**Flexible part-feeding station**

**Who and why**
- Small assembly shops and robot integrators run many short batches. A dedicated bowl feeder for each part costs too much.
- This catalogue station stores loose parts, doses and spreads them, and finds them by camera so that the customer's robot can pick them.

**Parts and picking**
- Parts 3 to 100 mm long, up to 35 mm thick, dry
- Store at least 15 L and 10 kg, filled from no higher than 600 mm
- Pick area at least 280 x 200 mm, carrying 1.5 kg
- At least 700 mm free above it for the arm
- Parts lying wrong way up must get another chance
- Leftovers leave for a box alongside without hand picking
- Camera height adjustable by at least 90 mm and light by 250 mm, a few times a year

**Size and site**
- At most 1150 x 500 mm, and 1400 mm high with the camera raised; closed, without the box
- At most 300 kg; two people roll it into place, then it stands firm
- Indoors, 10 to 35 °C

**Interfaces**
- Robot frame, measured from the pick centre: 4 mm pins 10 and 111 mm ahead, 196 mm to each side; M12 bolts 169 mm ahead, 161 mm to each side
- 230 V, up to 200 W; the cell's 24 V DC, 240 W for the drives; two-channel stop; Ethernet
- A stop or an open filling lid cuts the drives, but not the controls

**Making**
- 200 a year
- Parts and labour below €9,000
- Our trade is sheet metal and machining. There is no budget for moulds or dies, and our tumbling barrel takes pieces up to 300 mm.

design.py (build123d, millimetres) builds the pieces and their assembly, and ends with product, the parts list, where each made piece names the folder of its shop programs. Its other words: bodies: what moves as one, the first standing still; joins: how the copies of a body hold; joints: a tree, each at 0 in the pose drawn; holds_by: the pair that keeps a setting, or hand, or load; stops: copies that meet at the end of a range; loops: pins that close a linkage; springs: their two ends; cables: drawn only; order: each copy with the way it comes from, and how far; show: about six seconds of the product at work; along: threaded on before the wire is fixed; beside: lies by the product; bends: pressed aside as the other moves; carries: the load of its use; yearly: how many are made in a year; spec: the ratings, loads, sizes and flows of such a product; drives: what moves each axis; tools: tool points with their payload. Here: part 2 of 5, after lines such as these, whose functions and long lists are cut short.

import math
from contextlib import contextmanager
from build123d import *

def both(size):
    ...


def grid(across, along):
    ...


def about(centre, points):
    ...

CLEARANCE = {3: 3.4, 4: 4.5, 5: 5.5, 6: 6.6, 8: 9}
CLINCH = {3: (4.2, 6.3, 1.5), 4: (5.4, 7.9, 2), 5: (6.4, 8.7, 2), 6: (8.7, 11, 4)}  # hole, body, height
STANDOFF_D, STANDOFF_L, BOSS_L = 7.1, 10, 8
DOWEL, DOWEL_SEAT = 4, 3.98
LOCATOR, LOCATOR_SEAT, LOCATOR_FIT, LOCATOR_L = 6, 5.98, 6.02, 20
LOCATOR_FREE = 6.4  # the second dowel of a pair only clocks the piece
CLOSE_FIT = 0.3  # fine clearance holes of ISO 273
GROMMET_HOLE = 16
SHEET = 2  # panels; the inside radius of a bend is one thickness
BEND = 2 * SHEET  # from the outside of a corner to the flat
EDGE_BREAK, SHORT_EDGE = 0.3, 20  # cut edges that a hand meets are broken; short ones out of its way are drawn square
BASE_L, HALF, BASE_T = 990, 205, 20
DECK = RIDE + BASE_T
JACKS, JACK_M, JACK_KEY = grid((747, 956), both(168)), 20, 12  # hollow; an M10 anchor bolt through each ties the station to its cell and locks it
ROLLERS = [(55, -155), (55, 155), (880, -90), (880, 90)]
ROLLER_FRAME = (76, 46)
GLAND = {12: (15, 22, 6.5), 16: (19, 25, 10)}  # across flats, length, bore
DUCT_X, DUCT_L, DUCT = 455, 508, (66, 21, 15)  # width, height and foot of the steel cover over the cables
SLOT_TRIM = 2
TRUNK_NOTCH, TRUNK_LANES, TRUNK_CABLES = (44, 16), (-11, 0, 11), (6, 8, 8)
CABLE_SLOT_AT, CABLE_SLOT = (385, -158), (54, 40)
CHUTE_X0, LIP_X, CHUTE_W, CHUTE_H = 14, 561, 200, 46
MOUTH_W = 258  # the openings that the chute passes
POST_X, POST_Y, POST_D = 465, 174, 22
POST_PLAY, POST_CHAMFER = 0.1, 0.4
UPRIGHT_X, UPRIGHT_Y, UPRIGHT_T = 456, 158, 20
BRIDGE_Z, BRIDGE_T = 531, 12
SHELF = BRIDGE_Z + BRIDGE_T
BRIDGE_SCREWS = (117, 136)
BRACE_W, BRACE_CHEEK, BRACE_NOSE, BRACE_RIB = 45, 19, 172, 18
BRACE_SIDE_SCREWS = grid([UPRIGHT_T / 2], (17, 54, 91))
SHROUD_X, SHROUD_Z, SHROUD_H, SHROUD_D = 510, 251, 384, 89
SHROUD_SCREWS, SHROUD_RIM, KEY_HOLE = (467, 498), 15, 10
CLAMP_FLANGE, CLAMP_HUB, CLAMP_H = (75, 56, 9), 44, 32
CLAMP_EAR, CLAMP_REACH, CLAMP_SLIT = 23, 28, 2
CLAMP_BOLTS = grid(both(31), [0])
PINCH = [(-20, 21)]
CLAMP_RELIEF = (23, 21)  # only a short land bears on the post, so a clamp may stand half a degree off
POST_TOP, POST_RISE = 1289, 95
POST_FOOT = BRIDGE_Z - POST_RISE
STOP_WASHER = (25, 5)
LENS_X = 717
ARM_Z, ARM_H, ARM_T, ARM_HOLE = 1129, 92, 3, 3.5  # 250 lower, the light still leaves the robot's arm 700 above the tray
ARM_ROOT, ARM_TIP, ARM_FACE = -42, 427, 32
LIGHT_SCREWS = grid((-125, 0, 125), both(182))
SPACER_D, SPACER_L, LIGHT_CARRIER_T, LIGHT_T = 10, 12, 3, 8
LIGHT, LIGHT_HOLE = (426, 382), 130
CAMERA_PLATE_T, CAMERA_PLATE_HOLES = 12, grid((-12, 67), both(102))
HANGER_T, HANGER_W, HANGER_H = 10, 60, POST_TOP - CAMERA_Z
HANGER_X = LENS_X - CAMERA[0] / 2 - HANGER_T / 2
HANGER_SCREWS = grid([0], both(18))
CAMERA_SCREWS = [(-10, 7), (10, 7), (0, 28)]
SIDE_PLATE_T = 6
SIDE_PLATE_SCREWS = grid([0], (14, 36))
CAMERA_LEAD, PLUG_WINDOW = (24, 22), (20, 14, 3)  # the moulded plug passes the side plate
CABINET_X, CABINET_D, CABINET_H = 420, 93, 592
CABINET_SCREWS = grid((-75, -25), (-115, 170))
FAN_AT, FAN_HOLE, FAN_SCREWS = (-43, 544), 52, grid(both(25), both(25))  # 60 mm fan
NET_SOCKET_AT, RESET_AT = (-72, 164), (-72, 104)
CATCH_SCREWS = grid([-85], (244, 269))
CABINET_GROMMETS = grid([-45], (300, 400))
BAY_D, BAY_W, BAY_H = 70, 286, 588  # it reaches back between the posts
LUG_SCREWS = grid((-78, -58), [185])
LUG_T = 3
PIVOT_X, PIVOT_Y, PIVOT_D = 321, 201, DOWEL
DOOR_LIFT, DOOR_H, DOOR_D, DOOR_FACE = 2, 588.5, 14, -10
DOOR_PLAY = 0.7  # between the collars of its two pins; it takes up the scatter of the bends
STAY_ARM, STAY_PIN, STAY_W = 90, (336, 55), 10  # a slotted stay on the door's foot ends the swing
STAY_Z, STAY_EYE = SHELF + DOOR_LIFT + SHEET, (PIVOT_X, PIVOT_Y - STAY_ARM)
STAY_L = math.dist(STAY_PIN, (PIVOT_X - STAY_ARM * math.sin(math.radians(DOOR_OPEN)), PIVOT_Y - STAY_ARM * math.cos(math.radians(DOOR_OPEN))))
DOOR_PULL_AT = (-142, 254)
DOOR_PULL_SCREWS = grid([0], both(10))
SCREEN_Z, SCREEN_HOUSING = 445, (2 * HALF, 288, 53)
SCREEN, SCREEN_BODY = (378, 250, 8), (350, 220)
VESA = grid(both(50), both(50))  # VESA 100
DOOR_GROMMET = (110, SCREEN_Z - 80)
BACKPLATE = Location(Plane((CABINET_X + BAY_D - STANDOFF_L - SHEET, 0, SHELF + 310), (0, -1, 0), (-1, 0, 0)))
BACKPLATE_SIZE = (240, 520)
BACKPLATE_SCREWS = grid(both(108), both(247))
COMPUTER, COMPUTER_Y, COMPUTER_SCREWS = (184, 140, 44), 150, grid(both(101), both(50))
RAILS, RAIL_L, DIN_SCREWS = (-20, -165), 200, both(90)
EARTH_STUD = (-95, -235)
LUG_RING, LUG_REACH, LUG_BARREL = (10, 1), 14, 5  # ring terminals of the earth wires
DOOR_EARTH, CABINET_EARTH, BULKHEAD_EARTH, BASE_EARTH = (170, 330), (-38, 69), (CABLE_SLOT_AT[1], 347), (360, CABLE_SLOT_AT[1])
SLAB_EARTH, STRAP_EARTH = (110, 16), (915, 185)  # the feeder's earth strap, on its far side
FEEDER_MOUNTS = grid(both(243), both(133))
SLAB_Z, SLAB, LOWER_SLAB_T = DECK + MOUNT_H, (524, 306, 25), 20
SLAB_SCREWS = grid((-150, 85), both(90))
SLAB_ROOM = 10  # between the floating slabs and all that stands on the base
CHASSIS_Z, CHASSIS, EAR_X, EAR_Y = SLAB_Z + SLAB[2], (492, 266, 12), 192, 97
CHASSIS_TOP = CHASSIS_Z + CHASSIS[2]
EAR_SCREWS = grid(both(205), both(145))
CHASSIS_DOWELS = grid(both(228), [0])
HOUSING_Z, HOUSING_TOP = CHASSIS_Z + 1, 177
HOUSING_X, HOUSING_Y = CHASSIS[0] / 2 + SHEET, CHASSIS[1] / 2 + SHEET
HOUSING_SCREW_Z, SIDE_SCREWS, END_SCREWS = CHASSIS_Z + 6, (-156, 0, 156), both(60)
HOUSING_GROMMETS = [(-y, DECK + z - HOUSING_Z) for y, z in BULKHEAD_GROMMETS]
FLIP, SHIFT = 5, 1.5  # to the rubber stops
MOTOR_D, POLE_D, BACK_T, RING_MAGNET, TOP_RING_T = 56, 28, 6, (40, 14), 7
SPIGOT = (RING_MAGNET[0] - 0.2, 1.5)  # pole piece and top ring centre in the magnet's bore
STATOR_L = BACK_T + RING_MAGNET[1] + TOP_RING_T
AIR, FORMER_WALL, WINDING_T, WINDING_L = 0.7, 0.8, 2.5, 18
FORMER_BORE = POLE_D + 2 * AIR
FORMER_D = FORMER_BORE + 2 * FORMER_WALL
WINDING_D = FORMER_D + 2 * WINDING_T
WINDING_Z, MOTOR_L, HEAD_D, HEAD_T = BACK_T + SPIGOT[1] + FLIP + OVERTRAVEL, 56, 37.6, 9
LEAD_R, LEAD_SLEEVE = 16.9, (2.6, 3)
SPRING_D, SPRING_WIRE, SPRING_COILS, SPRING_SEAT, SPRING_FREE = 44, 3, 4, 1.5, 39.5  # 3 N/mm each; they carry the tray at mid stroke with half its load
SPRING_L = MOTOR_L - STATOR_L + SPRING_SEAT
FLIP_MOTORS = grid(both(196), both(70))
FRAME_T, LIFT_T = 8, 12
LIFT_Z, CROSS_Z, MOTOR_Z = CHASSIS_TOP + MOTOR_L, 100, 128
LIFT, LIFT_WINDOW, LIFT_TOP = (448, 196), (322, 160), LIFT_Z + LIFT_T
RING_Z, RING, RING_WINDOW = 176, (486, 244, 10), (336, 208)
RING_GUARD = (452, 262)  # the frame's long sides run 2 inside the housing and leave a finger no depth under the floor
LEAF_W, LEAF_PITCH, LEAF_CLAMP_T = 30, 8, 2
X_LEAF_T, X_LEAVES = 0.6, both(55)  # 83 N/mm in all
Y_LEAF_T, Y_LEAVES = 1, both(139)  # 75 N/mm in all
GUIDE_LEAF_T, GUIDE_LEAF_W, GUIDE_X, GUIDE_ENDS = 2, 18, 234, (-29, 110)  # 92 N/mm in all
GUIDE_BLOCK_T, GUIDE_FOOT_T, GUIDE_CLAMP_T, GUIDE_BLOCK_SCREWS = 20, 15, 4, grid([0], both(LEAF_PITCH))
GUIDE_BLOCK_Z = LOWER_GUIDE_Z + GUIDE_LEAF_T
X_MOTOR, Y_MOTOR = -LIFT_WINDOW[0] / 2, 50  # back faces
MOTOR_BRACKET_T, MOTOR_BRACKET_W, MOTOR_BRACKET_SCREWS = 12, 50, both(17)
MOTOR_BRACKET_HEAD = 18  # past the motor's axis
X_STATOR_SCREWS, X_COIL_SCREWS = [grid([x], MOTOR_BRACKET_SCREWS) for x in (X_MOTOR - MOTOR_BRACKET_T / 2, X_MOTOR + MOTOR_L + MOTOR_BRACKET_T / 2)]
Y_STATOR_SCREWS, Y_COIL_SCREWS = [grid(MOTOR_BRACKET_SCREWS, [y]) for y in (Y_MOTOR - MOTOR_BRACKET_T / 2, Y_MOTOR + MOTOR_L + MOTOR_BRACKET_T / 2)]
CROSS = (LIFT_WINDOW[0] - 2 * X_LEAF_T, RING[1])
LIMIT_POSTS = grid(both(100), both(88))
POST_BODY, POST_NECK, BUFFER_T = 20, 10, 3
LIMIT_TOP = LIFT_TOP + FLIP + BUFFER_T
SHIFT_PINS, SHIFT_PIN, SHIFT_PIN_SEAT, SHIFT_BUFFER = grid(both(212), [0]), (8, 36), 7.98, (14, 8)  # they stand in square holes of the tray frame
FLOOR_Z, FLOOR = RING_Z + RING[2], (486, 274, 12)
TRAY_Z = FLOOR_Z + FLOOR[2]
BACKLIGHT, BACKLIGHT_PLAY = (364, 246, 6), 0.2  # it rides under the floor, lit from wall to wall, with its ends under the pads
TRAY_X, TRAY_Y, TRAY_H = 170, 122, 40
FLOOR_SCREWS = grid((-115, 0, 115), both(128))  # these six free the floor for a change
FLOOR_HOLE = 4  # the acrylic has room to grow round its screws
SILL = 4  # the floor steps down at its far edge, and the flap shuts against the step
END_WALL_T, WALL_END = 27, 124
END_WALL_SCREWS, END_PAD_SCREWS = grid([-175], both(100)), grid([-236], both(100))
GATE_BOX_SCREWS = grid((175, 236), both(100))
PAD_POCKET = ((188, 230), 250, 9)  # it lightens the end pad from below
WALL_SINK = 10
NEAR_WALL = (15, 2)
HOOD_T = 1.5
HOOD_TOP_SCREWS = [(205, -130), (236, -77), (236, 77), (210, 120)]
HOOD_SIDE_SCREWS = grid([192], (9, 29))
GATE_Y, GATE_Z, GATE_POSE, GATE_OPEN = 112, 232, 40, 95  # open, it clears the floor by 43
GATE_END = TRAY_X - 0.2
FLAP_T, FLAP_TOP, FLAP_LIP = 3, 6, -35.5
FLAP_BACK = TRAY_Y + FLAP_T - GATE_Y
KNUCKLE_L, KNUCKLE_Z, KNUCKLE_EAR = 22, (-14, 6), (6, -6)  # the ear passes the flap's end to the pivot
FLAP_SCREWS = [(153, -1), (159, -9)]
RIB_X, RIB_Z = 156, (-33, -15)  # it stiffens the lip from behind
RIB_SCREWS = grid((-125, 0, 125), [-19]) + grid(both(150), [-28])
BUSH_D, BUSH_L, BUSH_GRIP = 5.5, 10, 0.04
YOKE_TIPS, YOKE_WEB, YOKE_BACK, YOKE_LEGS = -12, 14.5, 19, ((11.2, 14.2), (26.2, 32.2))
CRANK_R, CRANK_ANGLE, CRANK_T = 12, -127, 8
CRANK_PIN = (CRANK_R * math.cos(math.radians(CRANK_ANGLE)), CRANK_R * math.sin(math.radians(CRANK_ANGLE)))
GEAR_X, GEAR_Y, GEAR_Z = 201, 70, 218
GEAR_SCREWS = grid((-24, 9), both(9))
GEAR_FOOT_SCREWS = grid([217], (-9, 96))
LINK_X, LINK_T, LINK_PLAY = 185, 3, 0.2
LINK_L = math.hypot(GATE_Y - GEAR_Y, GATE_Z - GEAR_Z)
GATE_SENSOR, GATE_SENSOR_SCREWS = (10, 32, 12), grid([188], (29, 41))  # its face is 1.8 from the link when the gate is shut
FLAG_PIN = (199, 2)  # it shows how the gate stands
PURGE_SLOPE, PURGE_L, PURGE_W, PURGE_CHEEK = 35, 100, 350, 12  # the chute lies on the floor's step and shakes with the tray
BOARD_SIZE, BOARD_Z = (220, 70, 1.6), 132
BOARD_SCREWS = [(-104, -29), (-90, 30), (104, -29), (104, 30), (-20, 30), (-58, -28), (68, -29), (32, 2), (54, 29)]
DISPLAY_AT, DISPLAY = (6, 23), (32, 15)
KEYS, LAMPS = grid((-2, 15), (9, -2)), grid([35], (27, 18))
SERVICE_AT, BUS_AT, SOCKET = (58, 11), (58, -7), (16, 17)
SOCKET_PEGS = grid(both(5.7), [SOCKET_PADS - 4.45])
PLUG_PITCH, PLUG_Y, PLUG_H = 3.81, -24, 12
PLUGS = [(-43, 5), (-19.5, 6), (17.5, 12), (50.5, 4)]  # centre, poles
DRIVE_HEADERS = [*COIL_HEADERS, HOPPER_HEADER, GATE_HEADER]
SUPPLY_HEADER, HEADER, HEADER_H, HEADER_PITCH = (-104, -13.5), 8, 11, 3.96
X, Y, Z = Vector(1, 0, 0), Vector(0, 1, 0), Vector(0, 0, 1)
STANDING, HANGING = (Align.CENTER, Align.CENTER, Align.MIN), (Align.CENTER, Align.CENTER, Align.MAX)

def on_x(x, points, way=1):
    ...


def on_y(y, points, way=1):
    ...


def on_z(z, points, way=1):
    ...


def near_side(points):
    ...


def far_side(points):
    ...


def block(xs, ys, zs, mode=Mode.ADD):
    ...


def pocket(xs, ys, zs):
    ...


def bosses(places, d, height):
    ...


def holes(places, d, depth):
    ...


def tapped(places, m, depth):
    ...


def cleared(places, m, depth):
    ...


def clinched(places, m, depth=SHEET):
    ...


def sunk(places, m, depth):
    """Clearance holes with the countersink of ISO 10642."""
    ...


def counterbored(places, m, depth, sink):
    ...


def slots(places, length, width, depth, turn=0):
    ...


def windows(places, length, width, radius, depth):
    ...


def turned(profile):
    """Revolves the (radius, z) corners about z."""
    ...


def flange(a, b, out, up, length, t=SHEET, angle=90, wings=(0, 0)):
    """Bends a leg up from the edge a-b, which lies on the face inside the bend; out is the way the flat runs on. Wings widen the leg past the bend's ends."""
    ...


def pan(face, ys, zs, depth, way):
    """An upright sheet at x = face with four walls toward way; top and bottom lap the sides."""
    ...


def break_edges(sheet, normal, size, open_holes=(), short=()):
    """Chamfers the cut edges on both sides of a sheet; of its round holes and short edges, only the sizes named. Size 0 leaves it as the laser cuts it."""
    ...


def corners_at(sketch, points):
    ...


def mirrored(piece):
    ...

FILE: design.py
def make_upright(edge_break=EDGE_BREAK):
    height, foot, edge = BRIDGE_Z - DECK, HALF - BRACE_CHEEK - UPRIGHT_Y, HALF - BEND - UPRIGHT_Y
    ledge = POST_FOOT - STOP_WASHER[1] - DECK  # the post stands on it
    with BuildPart() as upright:
        with BuildSketch(Plane.YZ):
            Polygon((0, 0), (foot, 0), (foot, 110), (edge - 5, 110), (edge - 5, 184), (edge, 184), (edge, ledge), (-2, ledge), (-2, height), (-50, height), (-50, ledge - 30), (0, ledge - 80), align=None)
        extrude(amount=UPRIGHT_T / 2, both=True)
        tapped(on_y(foot, [(0, z) for _, z in BRACE_SIDE_SCREWS]), 8, foot)
        tapped(on_y(edge, grid([0], (203, 218))), 4, 8)
        tapped(on_z(height, [(0, y - UPRIGHT_Y) for y in BRIDGE_SCREWS]), 8, 15)
        break_edges(upright, X, edge_break)
    return upright.part


def make_bridge(edge_break=EDGE_BREAK):
    rear, ear, step, front = CABINET_X - CABINET_D - POST_X, PIVOT_X - 9 - POST_X, CABINET_X - POST_X, SHROUD_X - 5 - POST_X
    half = [(rear, HALF - 32), (ear, HALF - 32), (ear, HALF + 1), (step, HALF + 1), (step, HALF - SHEET), (front, HALF - SHEET)]
    centre = (-POST_X, 0)
    with BuildPart() as bridge:
        with BuildSketch():
            Polygon(*[(x, -y) for x, y in half], *half[::-1], align=None)
        extrude(amount=BRIDGE_T)
        holes(on_z(BRIDGE_T, grid([0], both(POST_Y))), POST_D, BRIDGE_T)
        tapped(on_z(BRIDGE_T, [p for y in both(POST_Y) for p in about((0, y), CLAMP_BOLTS)] + about((step, 0), CABINET_SCREWS)), 6, BRIDGE_T)
        sunk(on_z(BRIDGE_T, about(centre, [(UPRIGHT_X + UPRIGHT_T / 2, y * side) for y in BRIDGE_SCREWS for side in both(1)])), 8, BRIDGE_T)
        windows(on_z(BRIDGE_T, about(centre, [CABLE_SLOT_AT])), *CABLE_SLOT, 8, BRIDGE_T)
        holes(on_z(BRIDGE_T, about(centre, [(PIVOT_X, PIVOT_Y), STAY_PIN])), DOWEL_SEAT, BRIDGE_T)
        for side in both(1):
            tapped(on_y(side * (HALF - SHEET), about(centre, grid(SHROUD_SCREWS, [BRIDGE_T / 2])), side), 4, 11)
        break_edges(bridge, Z, edge_break)
    return bridge.part


def make_shroud(edge_break=EDGE_BREAK):
    flat, top, inside = HALF - BEND, SHROUD_H - BEND, HALF - SHEET
    with BuildPart() as shroud:
        block((-SHEET, 0), both(flat), (0, top))
        flange((-SHEET, -flat + 17, top), (-SHEET, flat - 17, top), Z, -X, SHROUD_RIM)
        for side in both(1):
            flange((-SHEET, side * flat, 0), (-SHEET, side * flat, top), Y * side, -X, SHROUD_D - BEND)
            flange((-SHROUD_D, side * inside, top), (-BEND - 1, side * inside, top), Z, -Y * side, SHROUD_RIM)
            slots(on_y(side * HALF, [(x - SHROUD_X, BRIDGE_Z + BRIDGE_T / 2 - SHROUD_Z) for x in SHROUD_SCREWS], side), 7, CLEARANCE[4], SHEET)
        pocket((-SHROUD_D, UPRIGHT_X - 1 - SHROUD_X), both(HALF), (0, BRIDGE_Z - 2 - SHROUD_Z))
        windows(on_x(0, [(0, 0)]), MOUTH_W, 2 * (CHUTE_H + 5), 6, SHEET)
        holes(on_x(0, grid(both(POST_Y + PINCH[0][0]), [SHELF + PINCH[0][1] - SHROUD_Z])), KEY_HOLE, SHEET)  # a key reaches the foot clamps here
        break_edges(shroud, X, edge_break, [KEY_HOLE], [SHROUD_RIM, CLEARANCE[4] * math.pi / 2])
    return shroud.part


def make_post():
    r, length = (POST_D - POST_PLAY) / 2, POST_TOP - POST_FOOT
    with BuildPart() as post:
        turned([(0, 0), (r - POST_CHAMFER, 0), (r, POST_CHAMFER), (r, length - POST_CHAMFER), (r - POST_CHAMFER, length), (0, length)])
        tapped(on_z(length, [(0, 0)]) + on_z(0, [(0, 0)], -1), 6, 14)
    return post.part


def make_right_clamp():
    with BuildPart() as clamp:
        with BuildSketch():
            RectangleRounded(*CLAMP_FLANGE[:2], 3)
        extrude(amount=CLAMP_FLANGE[2])
        with BuildSketch() as hub:
            Circle(CLAMP_HUB / 2)
            Rectangle(CLAMP_EAR, CLAMP_REACH, align=(Align.CENTER, Align.MAX))
            fillet(hub.vertices().filter_by(lambda v: -CLAMP_REACH < v.Y < -1), 7.5)
        extrude(amount=CLAMP_H)
        holes(on_z(CLAMP_H, [(0, 0)]), POST_D, CLAMP_H)
        chamfer(clamp.edges().filter_by(GeomType.CIRCLE).filter_by(lambda e: abs(e.radius - POST_D / 2) < 0.01).sort_by(Axis.Z)[-1], 0.5)
        holes(on_z(0, [(0, 0)], -1), *CLAMP_RELIEF)
        pocket(both(CLAMP_SLIT / 2), (-CLAMP_REACH, 0), (0, CLAMP_H))
        cleared(on_z(CLAMP_FLANGE[2], CLAMP_BOLTS), 6, CLAMP_FLANGE[2])
        counterbored(on_x(CLAMP_HUB / 2, PINCH), 5, CLAMP_HUB / 2, (CLAMP_HUB - CLAMP_EAR) / 2)
        tapped(on_x(0, PINCH), 5, CLAMP_HUB / 2)
    return clamp.part


def make_left_clamp():
    return mirrored(make_right_clamp())


def make_stop_washer():
    d, t = STOP_WASHER
    with BuildPart() as washer:
        turned([(0, 0), (d / 2, 0), (d / 2, t - 0.5), (d / 2 - 0.5, t), (0, t)])
        sunk(on_z(t, [(0, 0)]), 6, t)
    return washer.part


# Light and camera
def make_light_arm_near(edge_break=EDGE_BREAK):
    t, face, low, high = ARM_T, -ARM_FACE, 2 * ARM_T, ARM_H - 2 * ARM_T
    heel, wide = 82, 42
    with BuildPart() as arm:
        with BuildSketch(Plane.XZ.offset(ARM_FACE)) as web:
            Polygon((ARM_ROOT, low), (heel, low), (heel, low + 4), (heel + t, low + 4), (heel + t, 0), (ARM_TIP, 62), (ARM_TIP, high), (ARM_ROOT, high), align=None)
            fillet(corners_at(web, [(ARM_TIP, 62)]), 4)
            with Locations((14, 46)):
                RectangleRounded(52, 50, 9, mode=Mode.SUBTRACT)
            with BuildSketch(mode=Mode.SUBTRACT) as cutout:
                Polygon((88, 21), (313, 62), (313, 71), (88, 71), align=None)
                fillet(cutout.vertices().group_by(Axis.X)[0], 7)
                fillet(cutout.vertices().group_by(Axis.X)[-1], 4)
        extrude(amount=t, dir=Y)
        flange((ARM_ROOT, face + t, low), (heel, face + t, low), -Z, Y, 54, t)
        flange((ARM_ROOT, face + t, high), (ARM_TIP, face + t, high), Z, Y, 54, t)
        pocket((wide, ARM_TIP), (8, 40), (high, ARM_H))
        holes(on_y(face, [(62, 33), (62, 64), (344, 64)], -1), ARM_HOLE, t)
        holes(on_z(ARM_H, [(0, 0)]), POST_D + 2, ARM_H)
        clinched(on_z(ARM_H, CLAMP_BOLTS), 6, ARM_H)
        cleared(on_z(ARM_H, about((LENS_X - POST_X, POST_Y), near_side(LIGHT_SCREWS))), 4, t)
        break_edges(arm, Y, edge_break, [ARM_HOLE])
    return arm.part


def make_light_arm_far(edge_break=EDGE_BREAK):
    return mirrored(make_light_arm_near(edge_break))


def make_light_spacer():
    with BuildPart() as spacer:
        Cylinder(SPACER_D / 2, SPACER_L, align=STANDING)
        cleared(on_z(SPACER_L, [(0, 0)]), 4, SPACER_L)
    return spacer.part


def make_light_carrier(edge_break=EDGE_BREAK):
    with BuildPart() as carrier:
        with BuildSketch():
            RectangleRounded(LIGHT[0] + 10, LIGHT[1] + 8, 4)
            Circle(LIGHT_HOLE / 2, mode=Mode.SUBTRACT)
        extrude(amount=LIGHT_CARRIER_T)
        cleared(on_z(LIGHT_CARRIER_T, LIGHT_SCREWS), 4, LIGHT_CARRIER_T)
        break_edges(carrier, Z, edge_break, [LIGHT_HOLE])
    return carrier.part


def make_camera_plate():
    root, end, tip, nose = CLAMP_FLANGE[0] / 2, POST_Y + CLAMP_FLANGE[1] / 2, HANGER_X + HANGER_T / 2 - POST_X, HANGER_W / 2
    t = CAMERA_PLATE_T
    with BuildPart() as plate:
        with BuildSketch() as outline:
            with BuildLine():
                Polyline((root, end), (-root, end), (-root, -end), (root, -end))
                Polyline((tip - 20, nose), (tip, nose), (tip, -nose), (tip - 20, -nose))
                for side in both(1):
                    ThreePointArc((root, side * end), (103, side * 94), (tip - 20, side * nose))
            make_face()
            fillet(corners_at(outline, grid(both(root), both(end))), 4)
            with BuildSketch(mode=Mode.SUBTRACT) as opening:
                with BuildLine():
                    Line((21, -160), (21, 160))
                    for side in both(1):
                        ThreePointArc((21, side * 160), (97, side * 54), (185, 0))
                make_face()
                fillet(opening.vertices(), 8)
        extrude(amount=t)
        holes(on_z(t, grid([0], both(POST_Y))), STOP_WASHER[0] + 4, t)
        tapped(on_z(t, [p for y in both(POST_Y) for p in about((0, y), CLAMP_BOLTS)]), 6, t)
        tapped(on_z(t, CAMERA_PLATE_HOLES), 4, t)
        counterbored(on_z(t, about((HANGER_X - POST_X, 0), HANGER_SCREWS)), 4, t, 5)
    return plate.part


def make_camera_hanger():
    t = HANGER_T
    with BuildPart() as hanger:
        block(both(t / 2), both(HANGER_W / 2), (0, HANGER_H))
        counterbored(on_x(-t / 2, CAMERA_SCREWS, -1), 3, t, 4)
        tapped(on_z(HANGER_H, HANGER_SCREWS), 4, 11)
        tapped(on_y(HANGER_W / 2, SIDE_PLATE_SCREWS), 4, 10)
    return hanger.part


def make_camera_side_plate():
    with BuildPart() as plate:
        with BuildSketch(Plane.XZ):
            with Locations((-HANGER_T / 2, 0)):
                RectangleRounded(56, 70, 4, align=(Align.MIN, Align.MIN))
        extrude(amount=SIDE_PLATE_T, dir=Y)
        holes(on_y(SIDE_PLATE_T, [(36, 61)]), 8, SIDE_PLATE_T)
        windows(on_y(SIDE_PLATE_T, [CAMERA_LEAD]), *PLUG_WINDOW, SIDE_PLATE_T)
        cleared(on_y(SIDE_PLATE_T, SIDE_PLATE_SCREWS), 4, SIDE_PLATE_T)
    return plate.part


# Cabinet
def backplate_standoffs():
    centre = BACKPLATE.position
    return about((centre.Y, centre.Z - SHELF), BACKPLATE_SCREWS)


def make_cabinet(edge_break=EDGE_BREAK):
    with BuildPart() as cabinet:
        pan(0, both(HALF), (0, CABINET_H), CABINET_D, -1)
        holes(on_y(-HALF, [FAN_AT], -1), FAN_HOLE, SHEET)
        cleared(on_y(-HALF, about(FAN_AT, FAN_SCREWS) + CATCH_SCREWS, -1), 3, SHEET)
        holes(on_y(-HALF, [NET_SOCKET_AT, RESET_AT], -1), 22.3, SHEET)  # 22 mm panel holes
        slots(on_y(HALF, grid([-50], range(60, 140, 12))), 50, 5, SHEET)  # air outlet
        windows(on_z(SHEET, about((-CABINET_X, 0), [CABLE_SLOT_AT])), *CABLE_SLOT, 8, SHEET)
        cleared(on_z(SHEET, CABINET_SCREWS), 6, SHEET)
        clinched(on_z(CABINET_H, LUG_SCREWS), 4)
        windows(on_x(0, [(0, BAY_H / 2)]), BAY_W - 2 * BEND, BAY_H - 24, 6, SHEET)
        holes(on_y(HALF, CABINET_GROMMETS), GROMMET_HOLE, SHEET)
        holes(on_z(SHEET, [CABINET_EARTH]), 5, SHEET)
        holes(on_z(SHEET, about((-CABINET_X, 0), [STAY_PIN])), 9, SHEET)
        break_edges(cabinet, X, edge_break, [FAN_HOLE])
    return cabinet.part


def make_cabinet_bay():
    with BuildPart() as bay:
        pan(BAY_D, both(BAY_W / 2), (0, BAY_H), BAY_D, -1)
        holes(on_x(BAY_D, backplate_standoffs()), STANDOFF_D, SHEET)
    return bay.part


def make_backplate():
    with BuildPart() as plate:
        with BuildSketch():
            RectangleRounded(*BACKPLATE_SIZE, 4)
        extrude(amount=-SHEET)
        cleared(on_z(0, BACKPLATE_SCREWS), 4, SHEET)
        clinched(on_z(0, about((0, COMPUTER_Y), COMPUTER_SCREWS) + grid(DIN_SCREWS, RAILS)), 4)
        holes(on_z(0, [EARTH_STUD]), 5, SHEET)
    return plate.part


def make_door(edge_break=EDGE_BREAK):
    with BuildPart() as door:
        pan(0, both(HALF), (0, DOOR_H), DOOR_D, 1)
        holes(on_z(DOOR_H, [(-DOOR_FACE, PIVOT_Y)]), PIVOT_D + 0.3, SHEET)
        holes(on_z(SHEET, [(-DOOR_FACE, PIVOT_Y)]), PIVOT_D + 0.3, SHEET)
        cleared(on_x(SHEET, about((0, SCREEN_Z), VESA) + about(DOOR_PULL_AT, DOOR_PULL_SCREWS)), 4, SHEET)
        holes(on_x(SHEET, [DOOR_GROMMET]), GROMMET_HOLE, SHEET)
        holes(on_x(SHEET, [DOOR_EARTH]), 5, SHEET)
        holes(on_z(SHEET, [(-DOOR_FACE, STAY_EYE[1])]), 3.2, SHEET)
        break_edges(door, X, edge_break, short=[DOOR_D - BEND, BEND])
    return door.part


def make_door_stay():
    start = math.dist(STAY_EYE, STAY_PIN) - 10
    with BuildPart() as stay:
        with BuildSketch():
            with Locations((STAY_L / 2 + 1, 0)):
                SlotCenterToCenter(STAY_L + 2, STAY_W)
        extrude(amount=LINK_T)
        holes(on_z(LINK_T, [(0, 0)]), DOWEL + LINK_PLAY, LINK_T)
        slots(on_z(LINK_T, [((start + STAY_L + DOWEL / 2) / 2, 0)]), STAY_L + DOWEL / 2 - start, DOWEL + 2 * LINK_PLAY, LINK_T)
    return stay.part


def make_screen_housing(edge_break=EDGE_BREAK):
    width, height, depth = SCREEN_HOUSING
    with BuildPart() as housing:
        pan(-depth, both(width / 2), both(height / 2), depth, 1)
        windows(on_x(-depth, [(0, 0)], -1), SCREEN_BODY[0] + 0.6, SCREEN_BODY[1] + 0.6, 1, SHEET)
        break_edges(housing, X, edge_break, short=[BEND * math.pi / 2])
    return housing.part


def make_hinge_lug():
    pivot = (PIVOT_X - CABINET_X, PIVOT_Y)
    with BuildPart() as lug:
        with BuildSketch():
            with Locations((20, -9)):
                RectangleRounded(56, 32, 4)
        extrude(amount=LUG_T)
        holes(on_z(LUG_T, [(0, 0)]), DOWEL_SEAT, LUG_T)
        cleared(on_z(LUG_T, about((-pivot[0], -pivot[1]), LUG_SCREWS)), 4, LUG_T)
    return lug.part


def door_pin(seat, collar):
    """A pivot that is pressed in below z = 0, with a collar between its seat and the door."""
    r = PIVOT_D / 2
    with BuildPart() as pin:
        turned([(0, -seat), (r - 0.3, -seat), (r, 0.3 - seat), (r, 0), (3.5, 0), (3.5, collar), (r, collar), (r, collar + 4.5), (r - 0.5, collar + 5), (0, collar + 5)])
    return pin.part


def make_lower_door_pin():
    return door_pin(10, DOOR_LIFT)


def make_stay_pin():
    return door_pin(10, STAY_Z - SHELF)


def make_upper_door_pin():
    return door_pin(LUG_T, CABINET_H - DOOR_LIFT - DOOR_H - DOOR_PLAY)


# Feeder base and housing
def make_upper_slab(edge_break=EDGE_BREAK):
    with BuildPart() as slab:
        with BuildSketch():
            RectangleRounded(*SLAB[:2], 3)
        extrude(amount=SLAB[2])
        sunk(on_z(SLAB[2], FEEDER_MOUNTS + SLAB_SCREWS), 8, SLAB[2])
        tapped(on_z(SLAB[2], EAR_SCREWS), 5, 12)
        tapped(on_y(SLAB[1] / 2, [SLAB_EARTH]), 5, 14)
        holes(on_z(SLAB[2], CHASSIS_DOWELS), LOCATOR_SEAT, LOCATOR_L - 8)
        break_edges(slab, Z, edge_break)
    return slab.part


def make_lower_slab():
    """The far half, which turned over is the near one; the duct runs between the two, and a front roller stands in each."""
    inner = DUCT[0] / 2 + SLAB_ROOM
    with BuildPart() as slab:
        with BuildSketch() as outline:
            with Locations((0, inner)):
                Rectangle(446, SLAB[1] / 2 - 15 - inner, align=(Align.CENTER, Align.MIN))
            with Locations(*grid(both(213), [SLAB[1] / 2])):
                Rectangle(20, 30, align=(Align.CENTER, Align.MAX))
            fillet(outline.vertices(), 3)
        extrude(amount=LOWER_SLAB_T / 2, both=True)
        windows(on_z(LOWER_SLAB_T / 2, about((-LENS_X, 0), ROLLERS[-1:])), *[size + 2 * SLAB_ROOM for size in ROLLER_FRAME], 10, LOWER_SLAB_T)
        tapped(on_z(LOWER_SLAB_T / 2, far_side(SLAB_SCREWS)), 8, LOWER_SLAB_T)
    return slab.part


def guide_block_screws(end):
    return [p for x in both(GUIDE_X) for p in about((x, GUIDE_ENDS[end]), GUIDE_BLOCK_SCREWS)]


def make_chassis(edge_break=EDGE_BREAK):
    length, width, t = CHASSIS
    with BuildPart() as chassis:
        with BuildSketch():
            Rectangle(length, width)
            with Locations(*grid(both((SLAB[0] / 2 + EAR_X) / 2), both((SLAB[1] / 2 + EAR_Y) / 2))):
                RectangleRounded(SLAB[0] / 2 - EAR_X, SLAB[1] / 2 - EAR_Y, 3)
        extrude(amount=t)
        sunk(on_z(t, EAR_SCREWS), 5, t)
        holes(on_z(t, CHASSIS_DOWELS[:1]), LOCATOR_FIT, t)
        holes(on_z(t, CHASSIS_DOWELS[1:]), LOCATOR_FREE, t)
        sunk(on_z(0, FLIP_MOTORS + LIMIT_POSTS, -1), 6, t)
        sunk(on_z(0, guide_block_screws(1), -1), 5, t)
        for side in both(1):
            tapped(on_y(side * width / 2, grid(SIDE_SCREWS, [HOUSING_SCREW_Z - CHASSIS_Z]), side), 3, 8)
            tapped(on_x(side * length / 2, grid(END_SCREWS, [HOUSING_SCREW_Z - CHASSIS_Z]), side), 3, 8)
        break_edges(chassis, Z, edge_break)
    return chassis.part

def housing_side():
    """A long wall of the housing, flat, with its origin at the height of the board's centre."""
    low, high, ear = HOUSING_Z - BOARD_Z, HOUSING_TOP - BOARD_Z, CHASSIS_TOP + 0.5 - BOARD_Z
    block(both(HOUSING_X), (low, high), (0, SHEET))
    for side in both(1):
        pocket((side * (EAR_X - 1), side * HOUSING_X), (low, ear), (0, SHEET))
    slots(on_z(SHEET, grid(both(176), [high])), 9, SHEET, SHEET, 90)
    cleared(on_z(SHEET, grid(SIDE_SCREWS, [HOUSING_SCREW_Z - BOARD_Z])), 3, SHEET)


def make_front_panel(edge_break=EDGE_BREAK):
    first, last = PLUGS[0][0] - PLUGS[0][1] * PLUG_PITCH / 2, PLUGS[-1][0] + PLUGS[-1][1] * PLUG_PITCH / 2
    with BuildPart() as panel:
        housing_side()
        windows(on_z(SHEET, [DISPLAY_AT]), DISPLAY[0] + 1, DISPLAY[1] + 1, 0.5, SHEET)
        windows(on_z(SHEET, [(BUS_AT[0], (BUS_AT[1] + SERVICE_AT[1]) / 2)]), SOCKET[0] + 1, SERVICE_AT[1] - BUS_AT[1] + SOCKET[1] + 0.6, 0.5, SHEET)
        windows(on_z(SHEET, [((first + last) / 2, PLUG_Y)]), last - first + 2.4, PLUG_H + 1, 0.5, SHEET)
        holes(on_z(SHEET, KEYS), 5.2, SHEET)
        holes(on_z(SHEET, LAMPS), 3.5, SHEET)
        break_edges(panel, Z, edge_break)
    return panel.part


def make_rear_panel(edge_break=EDGE_BREAK):
    with BuildPart() as panel:
        housing_side()
        break_edges(panel, Z, edge_break)
    return panel.part


def housing_end():
    flat, low, high = HOUSING_Y - SHEET - BEND, CHASSIS_TOP + 0.5 - HOUSING_Z, HOUSING_TOP - HOUSING_Z
    block((-SHEET, 0), both(flat), (low, high))
    block((-SHEET, 0), both(EAR_Y - 1), (0, low))
    for side in both(1):
        flange((-SHEET, side * flat, low), (-SHEET, side * flat, high), Y * side, -X, 8)
    cleared(on_x(0, grid(END_SCREWS, [HOUSING_SCREW_Z - HOUSING_Z])), 3, SHEET)


def make_end_panel():
    with BuildPart() as panel:
        housing_end()
    return panel.part


def make_cable_panel():
    with BuildPart() as panel:
        housing_end()
        holes(on_x(0, HOUSING_GROMMETS), GROMMET_HOLE, SHEET)
    return panel.part


def make_driver_board():
    with BuildPart() as board:
        with BuildSketch():
            Rectangle(*BOARD_SIZE[:2])
        extrude(amount=BOARD_SIZE[2])
        holes(on_z(BOARD_SIZE[2], BOARD_SCREWS), 3.2, BOARD_SIZE[2])
        holes(on_z(BOARD_SIZE[2], about(BUS_AT, SOCKET_PEGS) + about(SERVICE_AT, SOCKET_PEGS)), 3.45, BOARD_SIZE[2])
        pins = [p for at in DRIVE_HEADERS for p in about(at, grid([0], both(HEADER_PITCH / 2)))] + about(SUPPLY_HEADER, [(0, k * HEADER_PITCH) for k in range(-2, 3)])
        holes(on_z(BOARD_SIZE[2], pins), 1.7, BOARD_SIZE[2])
    return board.part


# Voice coil motor
def make_pole_piece():
    rim, pole, pilot, shoulder = MOTOR_D / 2, POLE_D / 2, SPIGOT[0] / 2, BACK_T + SPIGOT[1]
    with BuildPart() as yoke:
        turned([(0, 0), (rim, 0), (rim, BACK_T), (pilot, BACK_T), (pilot, shoulder), (pole, shoulder), (pole, STATOR_L - 0.5), (pole - 0.5, STATOR_L), (0, STATOR_L)])
        tapped(on_z(0, [(0, 0)], -1), 6, 14)
    return yoke.part


def make_top_ring():
    rim, bore, seat, t = MOTOR_D / 2, WINDING_D / 2 + AIR, SPRING_D / 2 + 0.25, TOP_RING_T
    pilot, drop = SPIGOT[0] / 2, -SPIGOT[1]
    with BuildPart() as ring:
        turned([(bore, drop), (pilot - 0.3, drop), (pilot, drop + 0.3), (pilot, 0), (rim, 0), (rim, t - 0.5), (rim - 0.5, t), (seat, t), (seat, t - SPRING_SEAT), (bore + 0.5, t - SPRING_SEAT), (bore, t - SPRING_SEAT - 0.5)])
    return ring.part


def make_coil_former():
    top = MOTOR_L - WINDING_Z
    with BuildPart() as former:
        turned([(FORMER_BORE / 2, 0), (FORMER_D / 2, 0), (FORMER_D / 2, top - HEAD_T), (HEAD_D / 2, top - HEAD_T), (HEAD_D / 2, top), (0, top), (0, top - HEAD_T), (FORMER_BORE / 2, top - HEAD_T)])
        tapped(on_z(top, [(0, 0)]), 6, HEAD_T)
        holes(on_z(top, [(0, -LEAD_R)]), LEAD_SLEEVE[1], HEAD_T)
    return former.part


def make_tray_spring():
    with BuildPart() as spring:
        turned([(SPRING_D / 2 - SPRING_WIRE, 0), (SPRING_D / 2, 0), (SPRING_D / 2, SPRING_L), (SPRING_D / 2 - SPRING_WIRE, SPRING_L)])
    return spring.part


def motor_bracket(rise):
    """A plate that stands on its milled foot at z = 0, with a motor's centre screw rise above it; the motor lies on its +x face."""
    t = MOTOR_BRACKET_T
    with BuildPart() as bracket:
        block((-t, 0), both(MOTOR_BRACKET_W / 2), (0, rise + MOTOR_BRACKET_HEAD))
        sunk(on_x(-t, [(0, rise)], -1), 6, t)
        tapped(on_z(0, grid([-t / 2], MOTOR_BRACKET_SCREWS), -1), 4, 12)
    return bracket.part


def make_motor_bracket():
    return motor_bracket(LIFT_Z - MOTOR_Z)


def make_motor_hanger():
    return motor_bracket(RING_Z - MOTOR_Z)


# Shaker frames
def leaf_pairs(centres, height):
    return [(c + d, height) for c in centres for d in both(LEAF_PITCH)]


def make_lift_frame():
    t = LIFT_T
    with BuildPart() as frame:
        with BuildSketch():
            RectangleRounded(*LIFT, 6)
            with Locations((0, GUIDE_ENDS[0])):
                RectangleRounded(2 * GUIDE_X + GUIDE_LEAF_W, LEAF_W, 3)
            RectangleRounded(*LIFT_WINDOW, 5, mode=Mode.SUBTRACT)
            with Locations(*LIMIT_POSTS):
                SlotOverall(44, 28)
        extrude(amount=t)
        holes(on_z(t, LIMIT_POSTS), POST_NECK + 3, t)
        sunk(on_z(t, FLIP_MOTORS), 6, t)
        holes(on_z(t, about((0, -LEAD_R), FLIP_MOTORS)), 4.5, t)
        sunk(on_z(t, X_STATOR_SCREWS), 4, t)
        holes(on_z(t, guide_block_screws(0)), 4 + CLOSE_FIT, t)
        sunk(on_z(t, grid(both(GUIDE_X), GUIDE_ENDS[:1])), 3, t)
        holes(on_z(t, SHIFT_PINS), SHIFT_PIN_SEAT, t)
        for side in both(1):
            tapped(on_x(side * LIFT_WINDOW[0] / 2, leaf_pairs(X_LEAVES, FRAME_T / 2), -side), 3, 9)
    return frame.part


def make_cross_frame():
    t, (length, width) = FRAME_T, CROSS
    with BuildPart() as frame:
        with BuildSketch():
            Rectangle(length, 148)
            with Locations(*grid(both(length / 2 - 21), [0])):
                Rectangle(42, width)
            with Locations((-153, 0)):
                RectangleRounded(54, 72, 4)
            with Locations((0, 79)):
                RectangleRounded(72, 30, 4)
            with Locations((30, -14)):
                RectangleRounded(200, 84, 12, mode=Mode.SUBTRACT)
            with Locations((X_MOTOR + STATOR_L / 2, 0)):
                Rectangle(STATOR_L + 8, 43, mode=Mode.SUBTRACT)
            with Locations((0, Y_MOTOR + 14.5)):
                Rectangle(43, 30, mode=Mode.SUBTRACT)
        extrude(amount=t)
        sunk(on_z(0, X_COIL_SCREWS + Y_STATOR_SCREWS, -1), 4, t)
        for side in both(1):
            tapped(on_x(side * length / 2, leaf_pairs(X_LEAVES, t / 2), side), 3, 9)
            tapped(on_y(side * width / 2, leaf_pairs(Y_LEAVES, t / 2), side), 3, 9)
    return frame.part


def make_tray_frame():
    length, width, t = RING
    stop = SHIFT_BUFFER[0] + 2 * SHIFT
    with BuildPart() as frame:
        with BuildSketch():
            RectangleRounded(*RING_GUARD, 4)
            with Locations(*grid(Y_LEAVES, [0])):
                Rectangle(LEAF_W + 4, RING_GUARD[1], mode=Mode.SUBTRACT)
            RectangleRounded(length, width, 4)
            RectangleRounded(*RING_WINDOW, 3, mode=Mode.SUBTRACT)
            with Locations(*grid(both(208), both(65))):
                RectangleRounded(42, 94, 8, mode=Mode.SUBTRACT)
        extrude(amount=t)
        windows(on_z(t, SHIFT_PINS), stop, stop, 3, t)
        tapped(on_z(t, END_WALL_SCREWS + END_PAD_SCREWS + GATE_BOX_SCREWS), 4, t)
        tapped(on_z(t, FLOOR_SCREWS), 3, t)
        sunk(on_z(t, Y_COIL_SCREWS), 4, t)
        for side in both(1):
            tapped(on_y(side * width / 2, leaf_pairs(Y_LEAVES, t / 2), side), 3, 9)
    return frame.part


def shift_leaf(t, span, top):
    with BuildPart() as leaf:
        block(both(LEAF_W / 2), (-FRAME_T / 2, span + top / 2), (0, t))
        cleared(on_z(t, grid(both(LEAF_PITCH), (0, span))), 3, t)
    return leaf.part


def make_x_leaf():
    return shift_leaf(X_LEAF_T, LIFT_Z - CROSS_Z, FRAME_T)


def make_y_leaf():
    return shift_leaf(Y_LEAF_T, RING_Z + RING[2] / 2 - CROSS_Z - FRAME_T / 2, FRAME_T)


def guide_leaf(m):
    """The moving end lies on the origin; screws of size m pass the fixed end."""
    span = GUIDE_ENDS[1] - GUIDE_ENDS[0]
    with BuildPart() as leaf:
        block(both(GUIDE_LEAF_W / 2), (-LEAF_W / 2, span + LEAF_W / 2), (0, GUIDE_LEAF_T))
        holes(on_z(GUIDE_LEAF_T, GUIDE_BLOCK_SCREWS), 4 + CLOSE_FIT, GUIDE_LEAF_T)
        holes(on_z(GUIDE_LEAF_T, about((0, span), GUIDE_BLOCK_SCREWS)), m + CLOSE_FIT, GUIDE_LEAF_T)
    return leaf.part


def make_upper_guide_leaf():
    return guide_leaf(4)


def make_lower_guide_leaf():
    return guide_leaf(5)


def make_leaf_clamp():
    with BuildPart() as clamp:
        with BuildSketch():
            RectangleRounded(LEAF_W, FRAME_T, 1)
        extrude(amount=LEAF_CLAMP_T)
        cleared(on_z(LEAF_CLAMP_T, grid(both(LEAF_PITCH), [0])), 3, LEAF_CLAMP_T)
    return clamp.part


def make_guide_clamp():
    with BuildPart() as clamp:
        with BuildSketch():
            RectangleRounded(GUIDE_LEAF_W, LEAF_W, 1)
        extrude(amount=GUIDE_CLAMP_T)
        cleared(on_z(GUIDE_CLAMP_T, GUIDE_BLOCK_SCREWS), 4, GUIDE_CLAMP_T)
    return clamp.part


def guide_block(top, m):
    """Its milled ends stand between an upper and a lower guide leaf; screws of size m come from below."""
    height = top - GUIDE_BLOCK_Z
    Box(GUIDE_BLOCK_T, LEAF_W, height, align=STANDING)
    tapped(on_z(0, GUIDE_BLOCK_SCREWS, -1), m, 13)
    tapped(on_z(height, GUIDE_BLOCK_SCREWS), 4, 14)


def make_guide_block():
    with BuildPart() as pillar:
        guide_block(LIFT_TOP, 5)
    return pillar.part


def make_guide_leg():
    with BuildPart() as leg:
        guide_block(LIFT_Z, 4)
        tapped(on_z(LIFT_Z - GUIDE_BLOCK_Z, [(0, 0)]), 3, 10)  # it stays on the lift frame when a leaf is changed
    return leg.part


def make_guide_foot():
    with BuildPart() as foot:
        Box(GUIDE_BLOCK_T, LEAF_W, GUIDE_FOOT_T, align=STANDING)
        cleared(on_z(GUIDE_FOOT_T, GUIDE_BLOCK_SCREWS), 5, GUIDE_FOOT_T)
    return foot.part


def make_limit_post():
    shoulder, top = MOTOR_L - FLIP - BUFFER_T, LIMIT_TOP - CHASSIS_TOP
    body, neck = POST_BODY / 2, POST_NECK / 2
    with BuildPart() as post:
        turned([(0, 0), (body, 0), (body, shoulder), (neck, shoulder), (neck, top - 0.5), (neck - 0.5, top), (0, top)])
        tapped(on_z(0, [(0, 0)], -1) + on_z(top, [(0, 0)]), 6, 14)
    return post.part


def buffer(bore, d, t):
    with BuildPart() as ring:
        Cylinder(d / 2, t, align=STANDING)
        holes(on_z(t, [(0, 0)]), bore + 0.1, t)
    return ring.part


def make_buffer():
    return buffer(POST_NECK, POST_BODY, BUFFER_T)


def make_shift_buffer():
    return buffer(SHIFT_PIN[0], *SHIFT_BUFFER)


# Tray
def make_tray_floor():
    """Opal cast acrylic, a diffusing grade that passes 40% or more through the lit zone: the camera sees the parts dark against the backlight."""
    _, width, t = FLOOR
    with BuildPart() as floor:
        block(both(GATE_END), both(width / 2), (0, t))
        pocket(both(TRAY_X), both(BACKLIGHT[1] / 2 + BACKLIGHT_PLAY), (0, BACKLIGHT[2]))
        pocket(both(TRAY_X), (TRAY_Y, width / 2), (t - SILL, t))
        holes(on_z(t, FLOOR_SCREWS), FLOOR_HOLE, t)
    return floor.part


def tray_pad(side):
    """A plate beside the floor, rebated over the backlight's end."""
    length, width, t = FLOOR
    block((side * TRAY_X, side * length / 2), both(width / 2), (0, t))
    windows(on_z(0, [(0, 0)], -1), *[size + 2 * BACKLIGHT_PLAY for size in BACKLIGHT[:2]], 5.5, BACKLIGHT[2])


def make_end_pad():
    t, ((start, end), width, depth) = FLOOR[2], PAD_POCKET
    with BuildPart() as pad:
        tray_pad(-1)
        windows(on_z(0, [(-(start + end) / 2, 0)], -1), end - start, width, 5.5, depth)
        cleared(on_z(t, END_WALL_SCREWS), 4, t)
        sunk(on_z(t, END_PAD_SCREWS), 4, t)
    return pad.part


def make_gate_pad():
    t = FLOOR[2]
    with BuildPart() as pad:
        tray_pad(1)
        windows(on_z(t, [(208, -70)]), 42, 96, 8, t)  # the leads of the gate pass here
        cleared(on_z(t, GATE_BOX_SCREWS), 4, t)
        tapped(on_z(t, GATE_SENSOR_SCREWS), 3, t)
        tapped(on_z(t, GEAR_FOOT_SCREWS), 4, t)
    return pad.part


def make_near_wall():
    foot, t = NEAR_WALL
    with BuildPart() as wall:
        with BuildSketch(Plane.YZ):
            Polygon((0, 0), (foot, 0), (foot, t), (t, t), (t, TRAY_H), (0, TRAY_H), align=None)
        extrude(amount=GATE_END, both=True)
        sunk(on_z(t, [(x, -y - TRAY_Y) for x, y in near_side(FLOOR_SCREWS)]), 3, t)
    return wall.part


def make_end_wall():
    with BuildPart() as wall:
        block((-END_WALL_T, 0), (-FLOOR[1] / 2, WALL_END), (0, TRAY_H))
        counterbored(on_z(TRAY_H, about((TRAY_X, 0), END_WALL_SCREWS)), 4, TRAY_H, WALL_SINK)
        holes(on_x(0, [(GATE_Y, GATE_Z - TRAY_Z)]), BUSH_D, END_WALL_T)
        tapped(on_y(-FLOOR[1] / 2, grid([-17], (8, 28)), -1), 5, 10)
    return wall.part


def make_gate_box():
    right, near, far, centre = FLOOR[0] / 2 - TRAY_X, -FLOOR[1] / 2, WALL_END, (-TRAY_X, 0)
    wall, mouth, inner, back = BUSH_L, 34, right - 13, far - 8
    with BuildPart() as box:
        with BuildSketch() as plan:
            Polygon((0, near), (right, near), (right, far), (mouth, far), (mouth, back), (inner, back), (inner, near + 13), (wall, near + 13), (wall, far), (0, far), align=None)
            fillet(corners_at(plan, [(inner, back), (inner, near + 13), (wall, near + 13)]), 7.5)
        extrude(amount=TRAY_H)
        chamfer(box.faces().sort_by(Axis.Z)[-1].edges(), 1)
        counterbored(on_z(TRAY_H, about(centre, GATE_BOX_SCREWS)), 4, TRAY_H, WALL_SINK)
        tapped(on_z(TRAY_H, about(centre, HOOD_TOP_SCREWS)), 3, 8)
        tapped(on_y(near, about(centre, HOOD_SIDE_SCREWS), -1), 4, 13)
        holes(on_x(wall, [(GATE_Y, GATE_Z - TRAY_Z)]), BUSH_D, wall)
    return box.part


def make_hood(edge_break=EDGE_BREAK):
    t, drop, centre = HOOD_T, 45.5, (-TRAY_X, 0)
    start, right, half, notch = 1, FLOOR[0] / 2 - TRAY_X - t, FLOOR[1] / 2 - t, (34, GATE_Y - 16)
    with BuildPart() as hood:
        with BuildSketch() as top:
            Polygon((start, -half), (right, -half), (right, half), (notch[0], half), notch, (start, notch[1]), align=None)
            fillet(corners_at(top, [(right, half)]), 10)
        extrude(amount=t)
        flange((start, -half, 0), (right, -half, 0), -Y, -Z, drop, t, wings=(0, 2 * t))
        flange((right, -half, 0), (right, WALL_END, 0), X, -Z, drop, t, wings=(t - 0.4, 0))
        cleared(on_z(t, about(centre, HOOD_TOP_SCREWS)), 3, t)
        cleared(on_y(-half - 2 * t, about((-TRAY_X, -TRAY_H), HOOD_SIDE_SCREWS), -1), 4, t)
        break_edges(hood, Z, edge_break)
    return hood.part


# Purge gate
def flap_screws():
    return [(side * x, z) for x, z in FLAP_SCREWS for side in both(1)]


def make_gate_flap(edge_break=EDGE_BREAK):
    sheet = (FLAP_BACK - FLAP_T, FLAP_BACK)
    with BuildPart() as flap:
        block(both(GATE_END), sheet, (FLAP_LIP, FLAP_TOP))
        for side in both(1):
            pocket((side * (GATE_END - KNUCKLE_EAR[0] - 0.2), side * GATE_END), sheet, (KNUCKLE_Z[0] - 0.2, FLAP_TOP))
        sunk(on_y(sheet[0], flap_screws() + RIB_SCREWS, -1), 3, FLAP_T)
        break_edges(flap, Y, edge_break)
    return flap.part


def make_flap_rib(edge_break=EDGE_BREAK):
    with BuildPart() as rib:
        block(both(RIB_X), (FLAP_BACK, FLAP_BACK + FLAP_T), RIB_Z)
        tapped(on_y(FLAP_BACK, RIB_SCREWS, -1), 3, FLAP_T)
        break_edges(rib, Y, edge_break)
    return rib.part


def make_gate_knuckle():
    ear, tip = KNUCKLE_EAR
    with BuildPart() as knuckle:
        block((0, KNUCKLE_L), (FLAP_BACK, YOKE_BACK), KNUCKLE_Z)
        block((0, ear), (tip, FLAP_BACK), KNUCKLE_Z)
        holes(on_x(ear, [(0, 0)]), DOWEL_SEAT, ear)
        tapped(on_y(YOKE_BACK, [(GATE_END - x, z) for x, z in FLAP_SCREWS]), 3, YOKE_BACK - FLAP_BACK)
    return knuckle.part


def make_gate_yoke():
    """It straddles the gate box's inner wall: one side carries the flap, two legs on the other take the link."""
    web, back, tips, legs, (ear, tip) = YOKE_WEB, YOKE_BACK, YOKE_TIPS, YOKE_LEGS, KNUCKLE_EAR
    with BuildPart() as yoke:
        with BuildSketch(Plane.XY.offset(KNUCKLE_Z[0])) as plan:
            Polygon((-KNUCKLE_L, FLAP_BACK), (-ear, FLAP_BACK), (-ear, tip), (0, tip), (0, web), (legs[0][0], web), (legs[0][0], tips), (legs[0][1], tips), (legs[0][1], web), (legs[1][0], web), (legs[1][0], tips), (legs[1][1], tips), (legs[1][1], back), (-KNUCKLE_L, back), align=None)
        extrude(amount=KNUCKLE_Z[1] - KNUCKLE_Z[0])
        holes(on_x(legs[1][1], [(0, 0), CRANK_PIN]), DOWEL_SEAT, legs[1][1] - 1)
        holes(on_x(0, [(0, 0)]), DOWEL_SEAT, ear)
        tapped(on_y(FLAP_BACK, about((-GATE_END, 0), FLAP_SCREWS), -1), 3, back - FLAP_BACK)
        holes(on_y(back, about((-GATE_END, 0), [FLAG_PIN])), DOWEL_SEAT, 8)
    return yoke.part


def make_gate_crank():
    with BuildPart() as crank:
        with BuildSketch():
            Circle(8)
            with Locations((CRANK_R / 2, 0)):
                SlotCenterToCenter(CRANK_R, 9)
        extrude(amount=CRANK_T)
        holes(on_z(CRANK_T, [(0, 0)]), 6, CRANK_T)
        tapped(on_z(CRANK_T, [(CRANK_R, 0)]), 3, CRANK_T)
        tapped(on_x(-8, [(0, CRANK_T / 2)], -1), 3, 8)
    return crank.part


def make_gate_link():
    with BuildPart() as link:
        with BuildSketch():
            with Locations((LINK_L / 2, 0)):
                SlotCenterToCenter(LINK_L, 10)
        extrude(amount=LINK_T)
        holes(on_z(LINK_T, [(0, 0), (LINK_L, 0)]), DOWEL + LINK_PLAY, LINK_T)
    return link.part


def make_gear_bracket():
    centre = (GEAR_Y, GEAR_Z - TRAY_Z)
    with BuildPart() as bracket:
        block((SHEET, 26), (-16, 104), (0, SHEET))
        flange((SHEET, GEAR_Y - 33, SHEET), (SHEET, GEAR_Y + 18, SHEET), -X, Z, 33)
        holes(on_x(0, [centre]), 12, SHEET)
        cleared(on_x(0, about(centre, GEAR_SCREWS)), 3, SHEET)
        cleared(on_z(SHEET, about((-GEAR_X, 0), GEAR_FOOT_SCREWS)), 4, SHEET)
    return bracket.part


def make_purge_chute(edge_break=EDGE_BREAK):
    """Its origin lies under the middle of its inner edge, at the floor's step."""
    ledge, flat, slope = FLOOR[1] / 2 - TRAY_Y + 1, PURGE_W / 2 - BEND, math.radians(PURGE_SLOPE)
    down, normal = Vector(0, math.cos(slope), -math.sin(slope)), Vector(0, math.sin(slope), math.cos(slope))
    crest = Vector(0, ledge, -SHEET) + normal * BEND
    with BuildPart() as chute:
        block(both(GATE_END), (0.2, ledge), (0, SHEET))
        flange((-GATE_END, ledge, 0), (GATE_END, ledge, 0), Y, -Z, PURGE_L, angle=PURGE_SLOPE, wings=(flat - GATE_END,) * 2)
        for side in both(1):
            edge = crest + X * side * flat
            flange(edge + down * 8, edge + down * PURGE_L, X * side, normal, PURGE_CHEEK - BEND)
        sunk(on_z(SHEET, about((0, -TRAY_Y), far_side(FLOOR_SCREWS))), 3, SHEET)
        break_edges(chute, Z, edge_break)
    return chute.part


# Standard parts
CAP_HEAD = {3: 5.5, 4: 7, 5: 8.5, 6: 10, 8: 13}
BUTTON_HEAD = {3: (5.7, 1.65), 4: (7.6, 2.2), 5: (9.5, 2.75), 6: (10.5, 3.3)}
KEY = {3: 2, 4: 2.5, 5: 3, 6: 4, 8: 5}
NUT = {3: (5.5, 4), 4: (7, 5), 5: (8, 6.2)}  # across flats, height


def hex_socket(top, across, depth):
    with BuildSketch(Plane.XY.offset(top)) as socket:
        RegularPolygon(across / 2, 6, major_radius=False)
    extrude(socket.sketch, -depth, mode=Mode.SUBTRACT)


def shank(m, length):
    return [(0, -length), (0.4 * m, -length), (m / 2, 0.1 * m - length)]


def make_cap_screw(m, length):
    r = CAP_HEAD[m] / 2
    with BuildPart() as screw:
        turned([*shank(m, length), (m / 2, 0), (r, 0), (r, 0.9 * m), (r - 0.1 * m, m), (0, m)])
        hex_socket(m, KEY[m] + 0.5, 0.55 * m)
    return screw.part


def make_button_screw(m, length):
    r, high = BUTTON_HEAD[m][0] / 2, BUTTON_HEAD[m][1]
    with BuildPart() as screw:
        turned([*shank(m, length), (m / 2, 0), (r, 0), (r, 0.15 * high), (0.9 * r, 0.4 * high), (0.45 * r, high), (0, high)])
        hex_socket(high, KEY[m], 0.6 * high)
    return screw.part


def make_sunk_screw(m, length):
    with BuildPart() as screw:
        turned([*shank(m, length), (m / 2, -0.62 * m), (1.12 * m, 0), (0, 0)])
        hex_socket(0, KEY[m], 0.4 * m)
    return screw.part


def make_set_screw(m, length):
    with BuildPart() as screw:
        turned([*shank(m, length), (m / 2, 0), (0, 0)])
        hex_socket(0, m / 2, m / 2)
    return screw.part


def make_levelling_screw():
    with BuildPart() as screw:
        turned([(0, -DECK), (JACK_M / 2 - 1, -DECK), (JACK_M / 2, 1 - DECK), (JACK_M / 2, 0), (0, 0)])
        hex_socket(0, JACK_KEY, DECK)
    return screw.part


def make_gland(m):
    across, length, bore = GLAND[m]
    dome = 0.56 * across
    with BuildPart() as gland:
        turned([(0, -8), (m / 2, -8), (m / 2, 5.5), (dome, 5.5), (dome, length - 6), (0.4 * across, length), (0, length)])
        with BuildSketch():
            RegularPolygon(across / 2, 6, major_radius=False, rotation=30)
        extrude(amount=3.5)
        holes(on_z(length, [(0, 0)]), bore, length + 8)
    return gland.part


def make_shoulder_screw():
    with BuildPart() as screw:
        turned([*shank(3, 6), (1.5, 0), (DOWEL / 2, 0), (DOWEL / 2, LINK_T + LINK_PLAY), (3.5, LINK_T + LINK_PLAY), (3.5, LINK_T + 3), (0, LINK_T + 3)])
        hex_socket(LINK_T + 3, 2, 1.5)
    return screw.part


def make_clinch_nut(m):
    hole, body, high = CLINCH[m]
    with BuildPart() as nut:
        turned([(m / 2, -0.9), (hole / 2, -0.9), (hole / 2, 0), (body / 2, 0), (body / 2, high), (m / 2, high)])
    return nut.part


def make_lock_nut(m):
    across, high = NUT[m]
    with BuildPart() as nut:
        with BuildSketch():
            RegularPolygon(across / 2, 6, major_radius=False)
        extrude(amount=0.7 * high)
        Cylinder(0.47 * across, high, align=STANDING)
        holes(on_z(high, [(0, 0)]), m, high)
    return nut.part


def make_sleeve(bore, d, length):
    """Standoffs, bosses, bushes, ring magnets and windings."""
    with BuildPart() as sleeve:
        turned([(bore / 2, 0), (d / 2, 0), (d / 2, length), (bore / 2, length)])
    return sleeve.part


def make_pin(d, length):
    """Dowels and clinch studs."""
    with BuildPart() as pin:
        turned([(0, 0), (0.4 * d, 0), (d / 2, 0.1 * d), (d / 2, length - 0.1 * d), (0.4 * d, length), (0, length)])
    return pin.part


def make_grommet():
    groove, rim = GROMMET_HOLE / 2, GROMMET_HOLE / 2 + 1.5
    with BuildPart() as grommet:
        turned([(6, -SHEET - 1.5), (rim, -SHEET - 1.5), (rim, -SHEET), (groove, -SHEET), (groove, 0), (rim, 0), (rim, 1.5), (6, 1.5)])
    return grommet.part


def make_slot_trim():
    """An oblong grommet with a groove for the sheet."""
    length, width = CABLE_SLOT
    with BuildPart() as trim:
        with BuildSketch(Plane.XY.offset(-SHEET)):
            RectangleRounded(length, width, 8)
        extrude(amount=SHEET)
        with BuildSketch(Plane.XY, Plane.XY.offset(-SHEET - 1.5)):
            RectangleRounded(length + 3, width + 3, 9.5)
        extrude(amount=1.5)
        windows(on_z(1.5, [(0, 0)]), length - 2 * SLOT_TRIM, width - 2 * SLOT_TRIM, 8 - SLOT_TRIM, SHEET + 3)
    return trim.part


def make_window_trim():
    """A rubber liner with one collar, pushed into the plug's window from outside."""
    length, width, radius = PLUG_WINDOW
    with BuildPart() as trim:
        with BuildSketch():
            RectangleRounded(length, width, radius)
        extrude(amount=-SIDE_PLATE_T)
        with BuildSketch():
            RectangleRounded(length + 3, width + 3, radius + 1.5)
        extrude(amount=1.5)
        windows(on_z(1.5, [(0, 0)]), length - 2 * SLOT_TRIM, width - 2 * SLOT_TRIM, radius - SLOT_TRIM, SIDE_PLATE_T + 1.5)
    return trim.part


def make_cable_clamp():
    """A split rubber block that grips the three trunk cables, with a groove for the sheet."""
    width, height = TRUNK_NOTCH
    with BuildPart() as grip:
        block((-SHEET - 6, 2), both(width / 2 + 3), (0, height + 3))
        pocket((-SHEET, 0), both(width), (0, 2 * height))
        with BuildSketch(Plane.YZ) as web:
            Rectangle(width, height, align=(Align.CENTER, Align.MIN))
            fillet(web.vertices().group_by(Axis.Y)[-1], 2)
        extrude(amount=-SHEET)
        for y, d in zip(TRUNK_LANES, TRUNK_CABLES):
            holes(on_x(2, [(y, 5)]), d + 0.2, SHEET + 8)
    return grip.part


def make_earth_lug():
    ring, t = LUG_RING
    with BuildPart() as lug:
        Cylinder(ring / 2, t, align=STANDING)
        block((0, LUG_REACH), both(LUG_BARREL / 2 - 0.5), (0, t))
        bosses(on_x(LUG_REACH, [(0, LUG_BARREL / 2 + 0.1)], -1), LUG_BARREL, 6)
        cleared(on_z(t, [(0, 0)]), 5, t)
    return lug.part
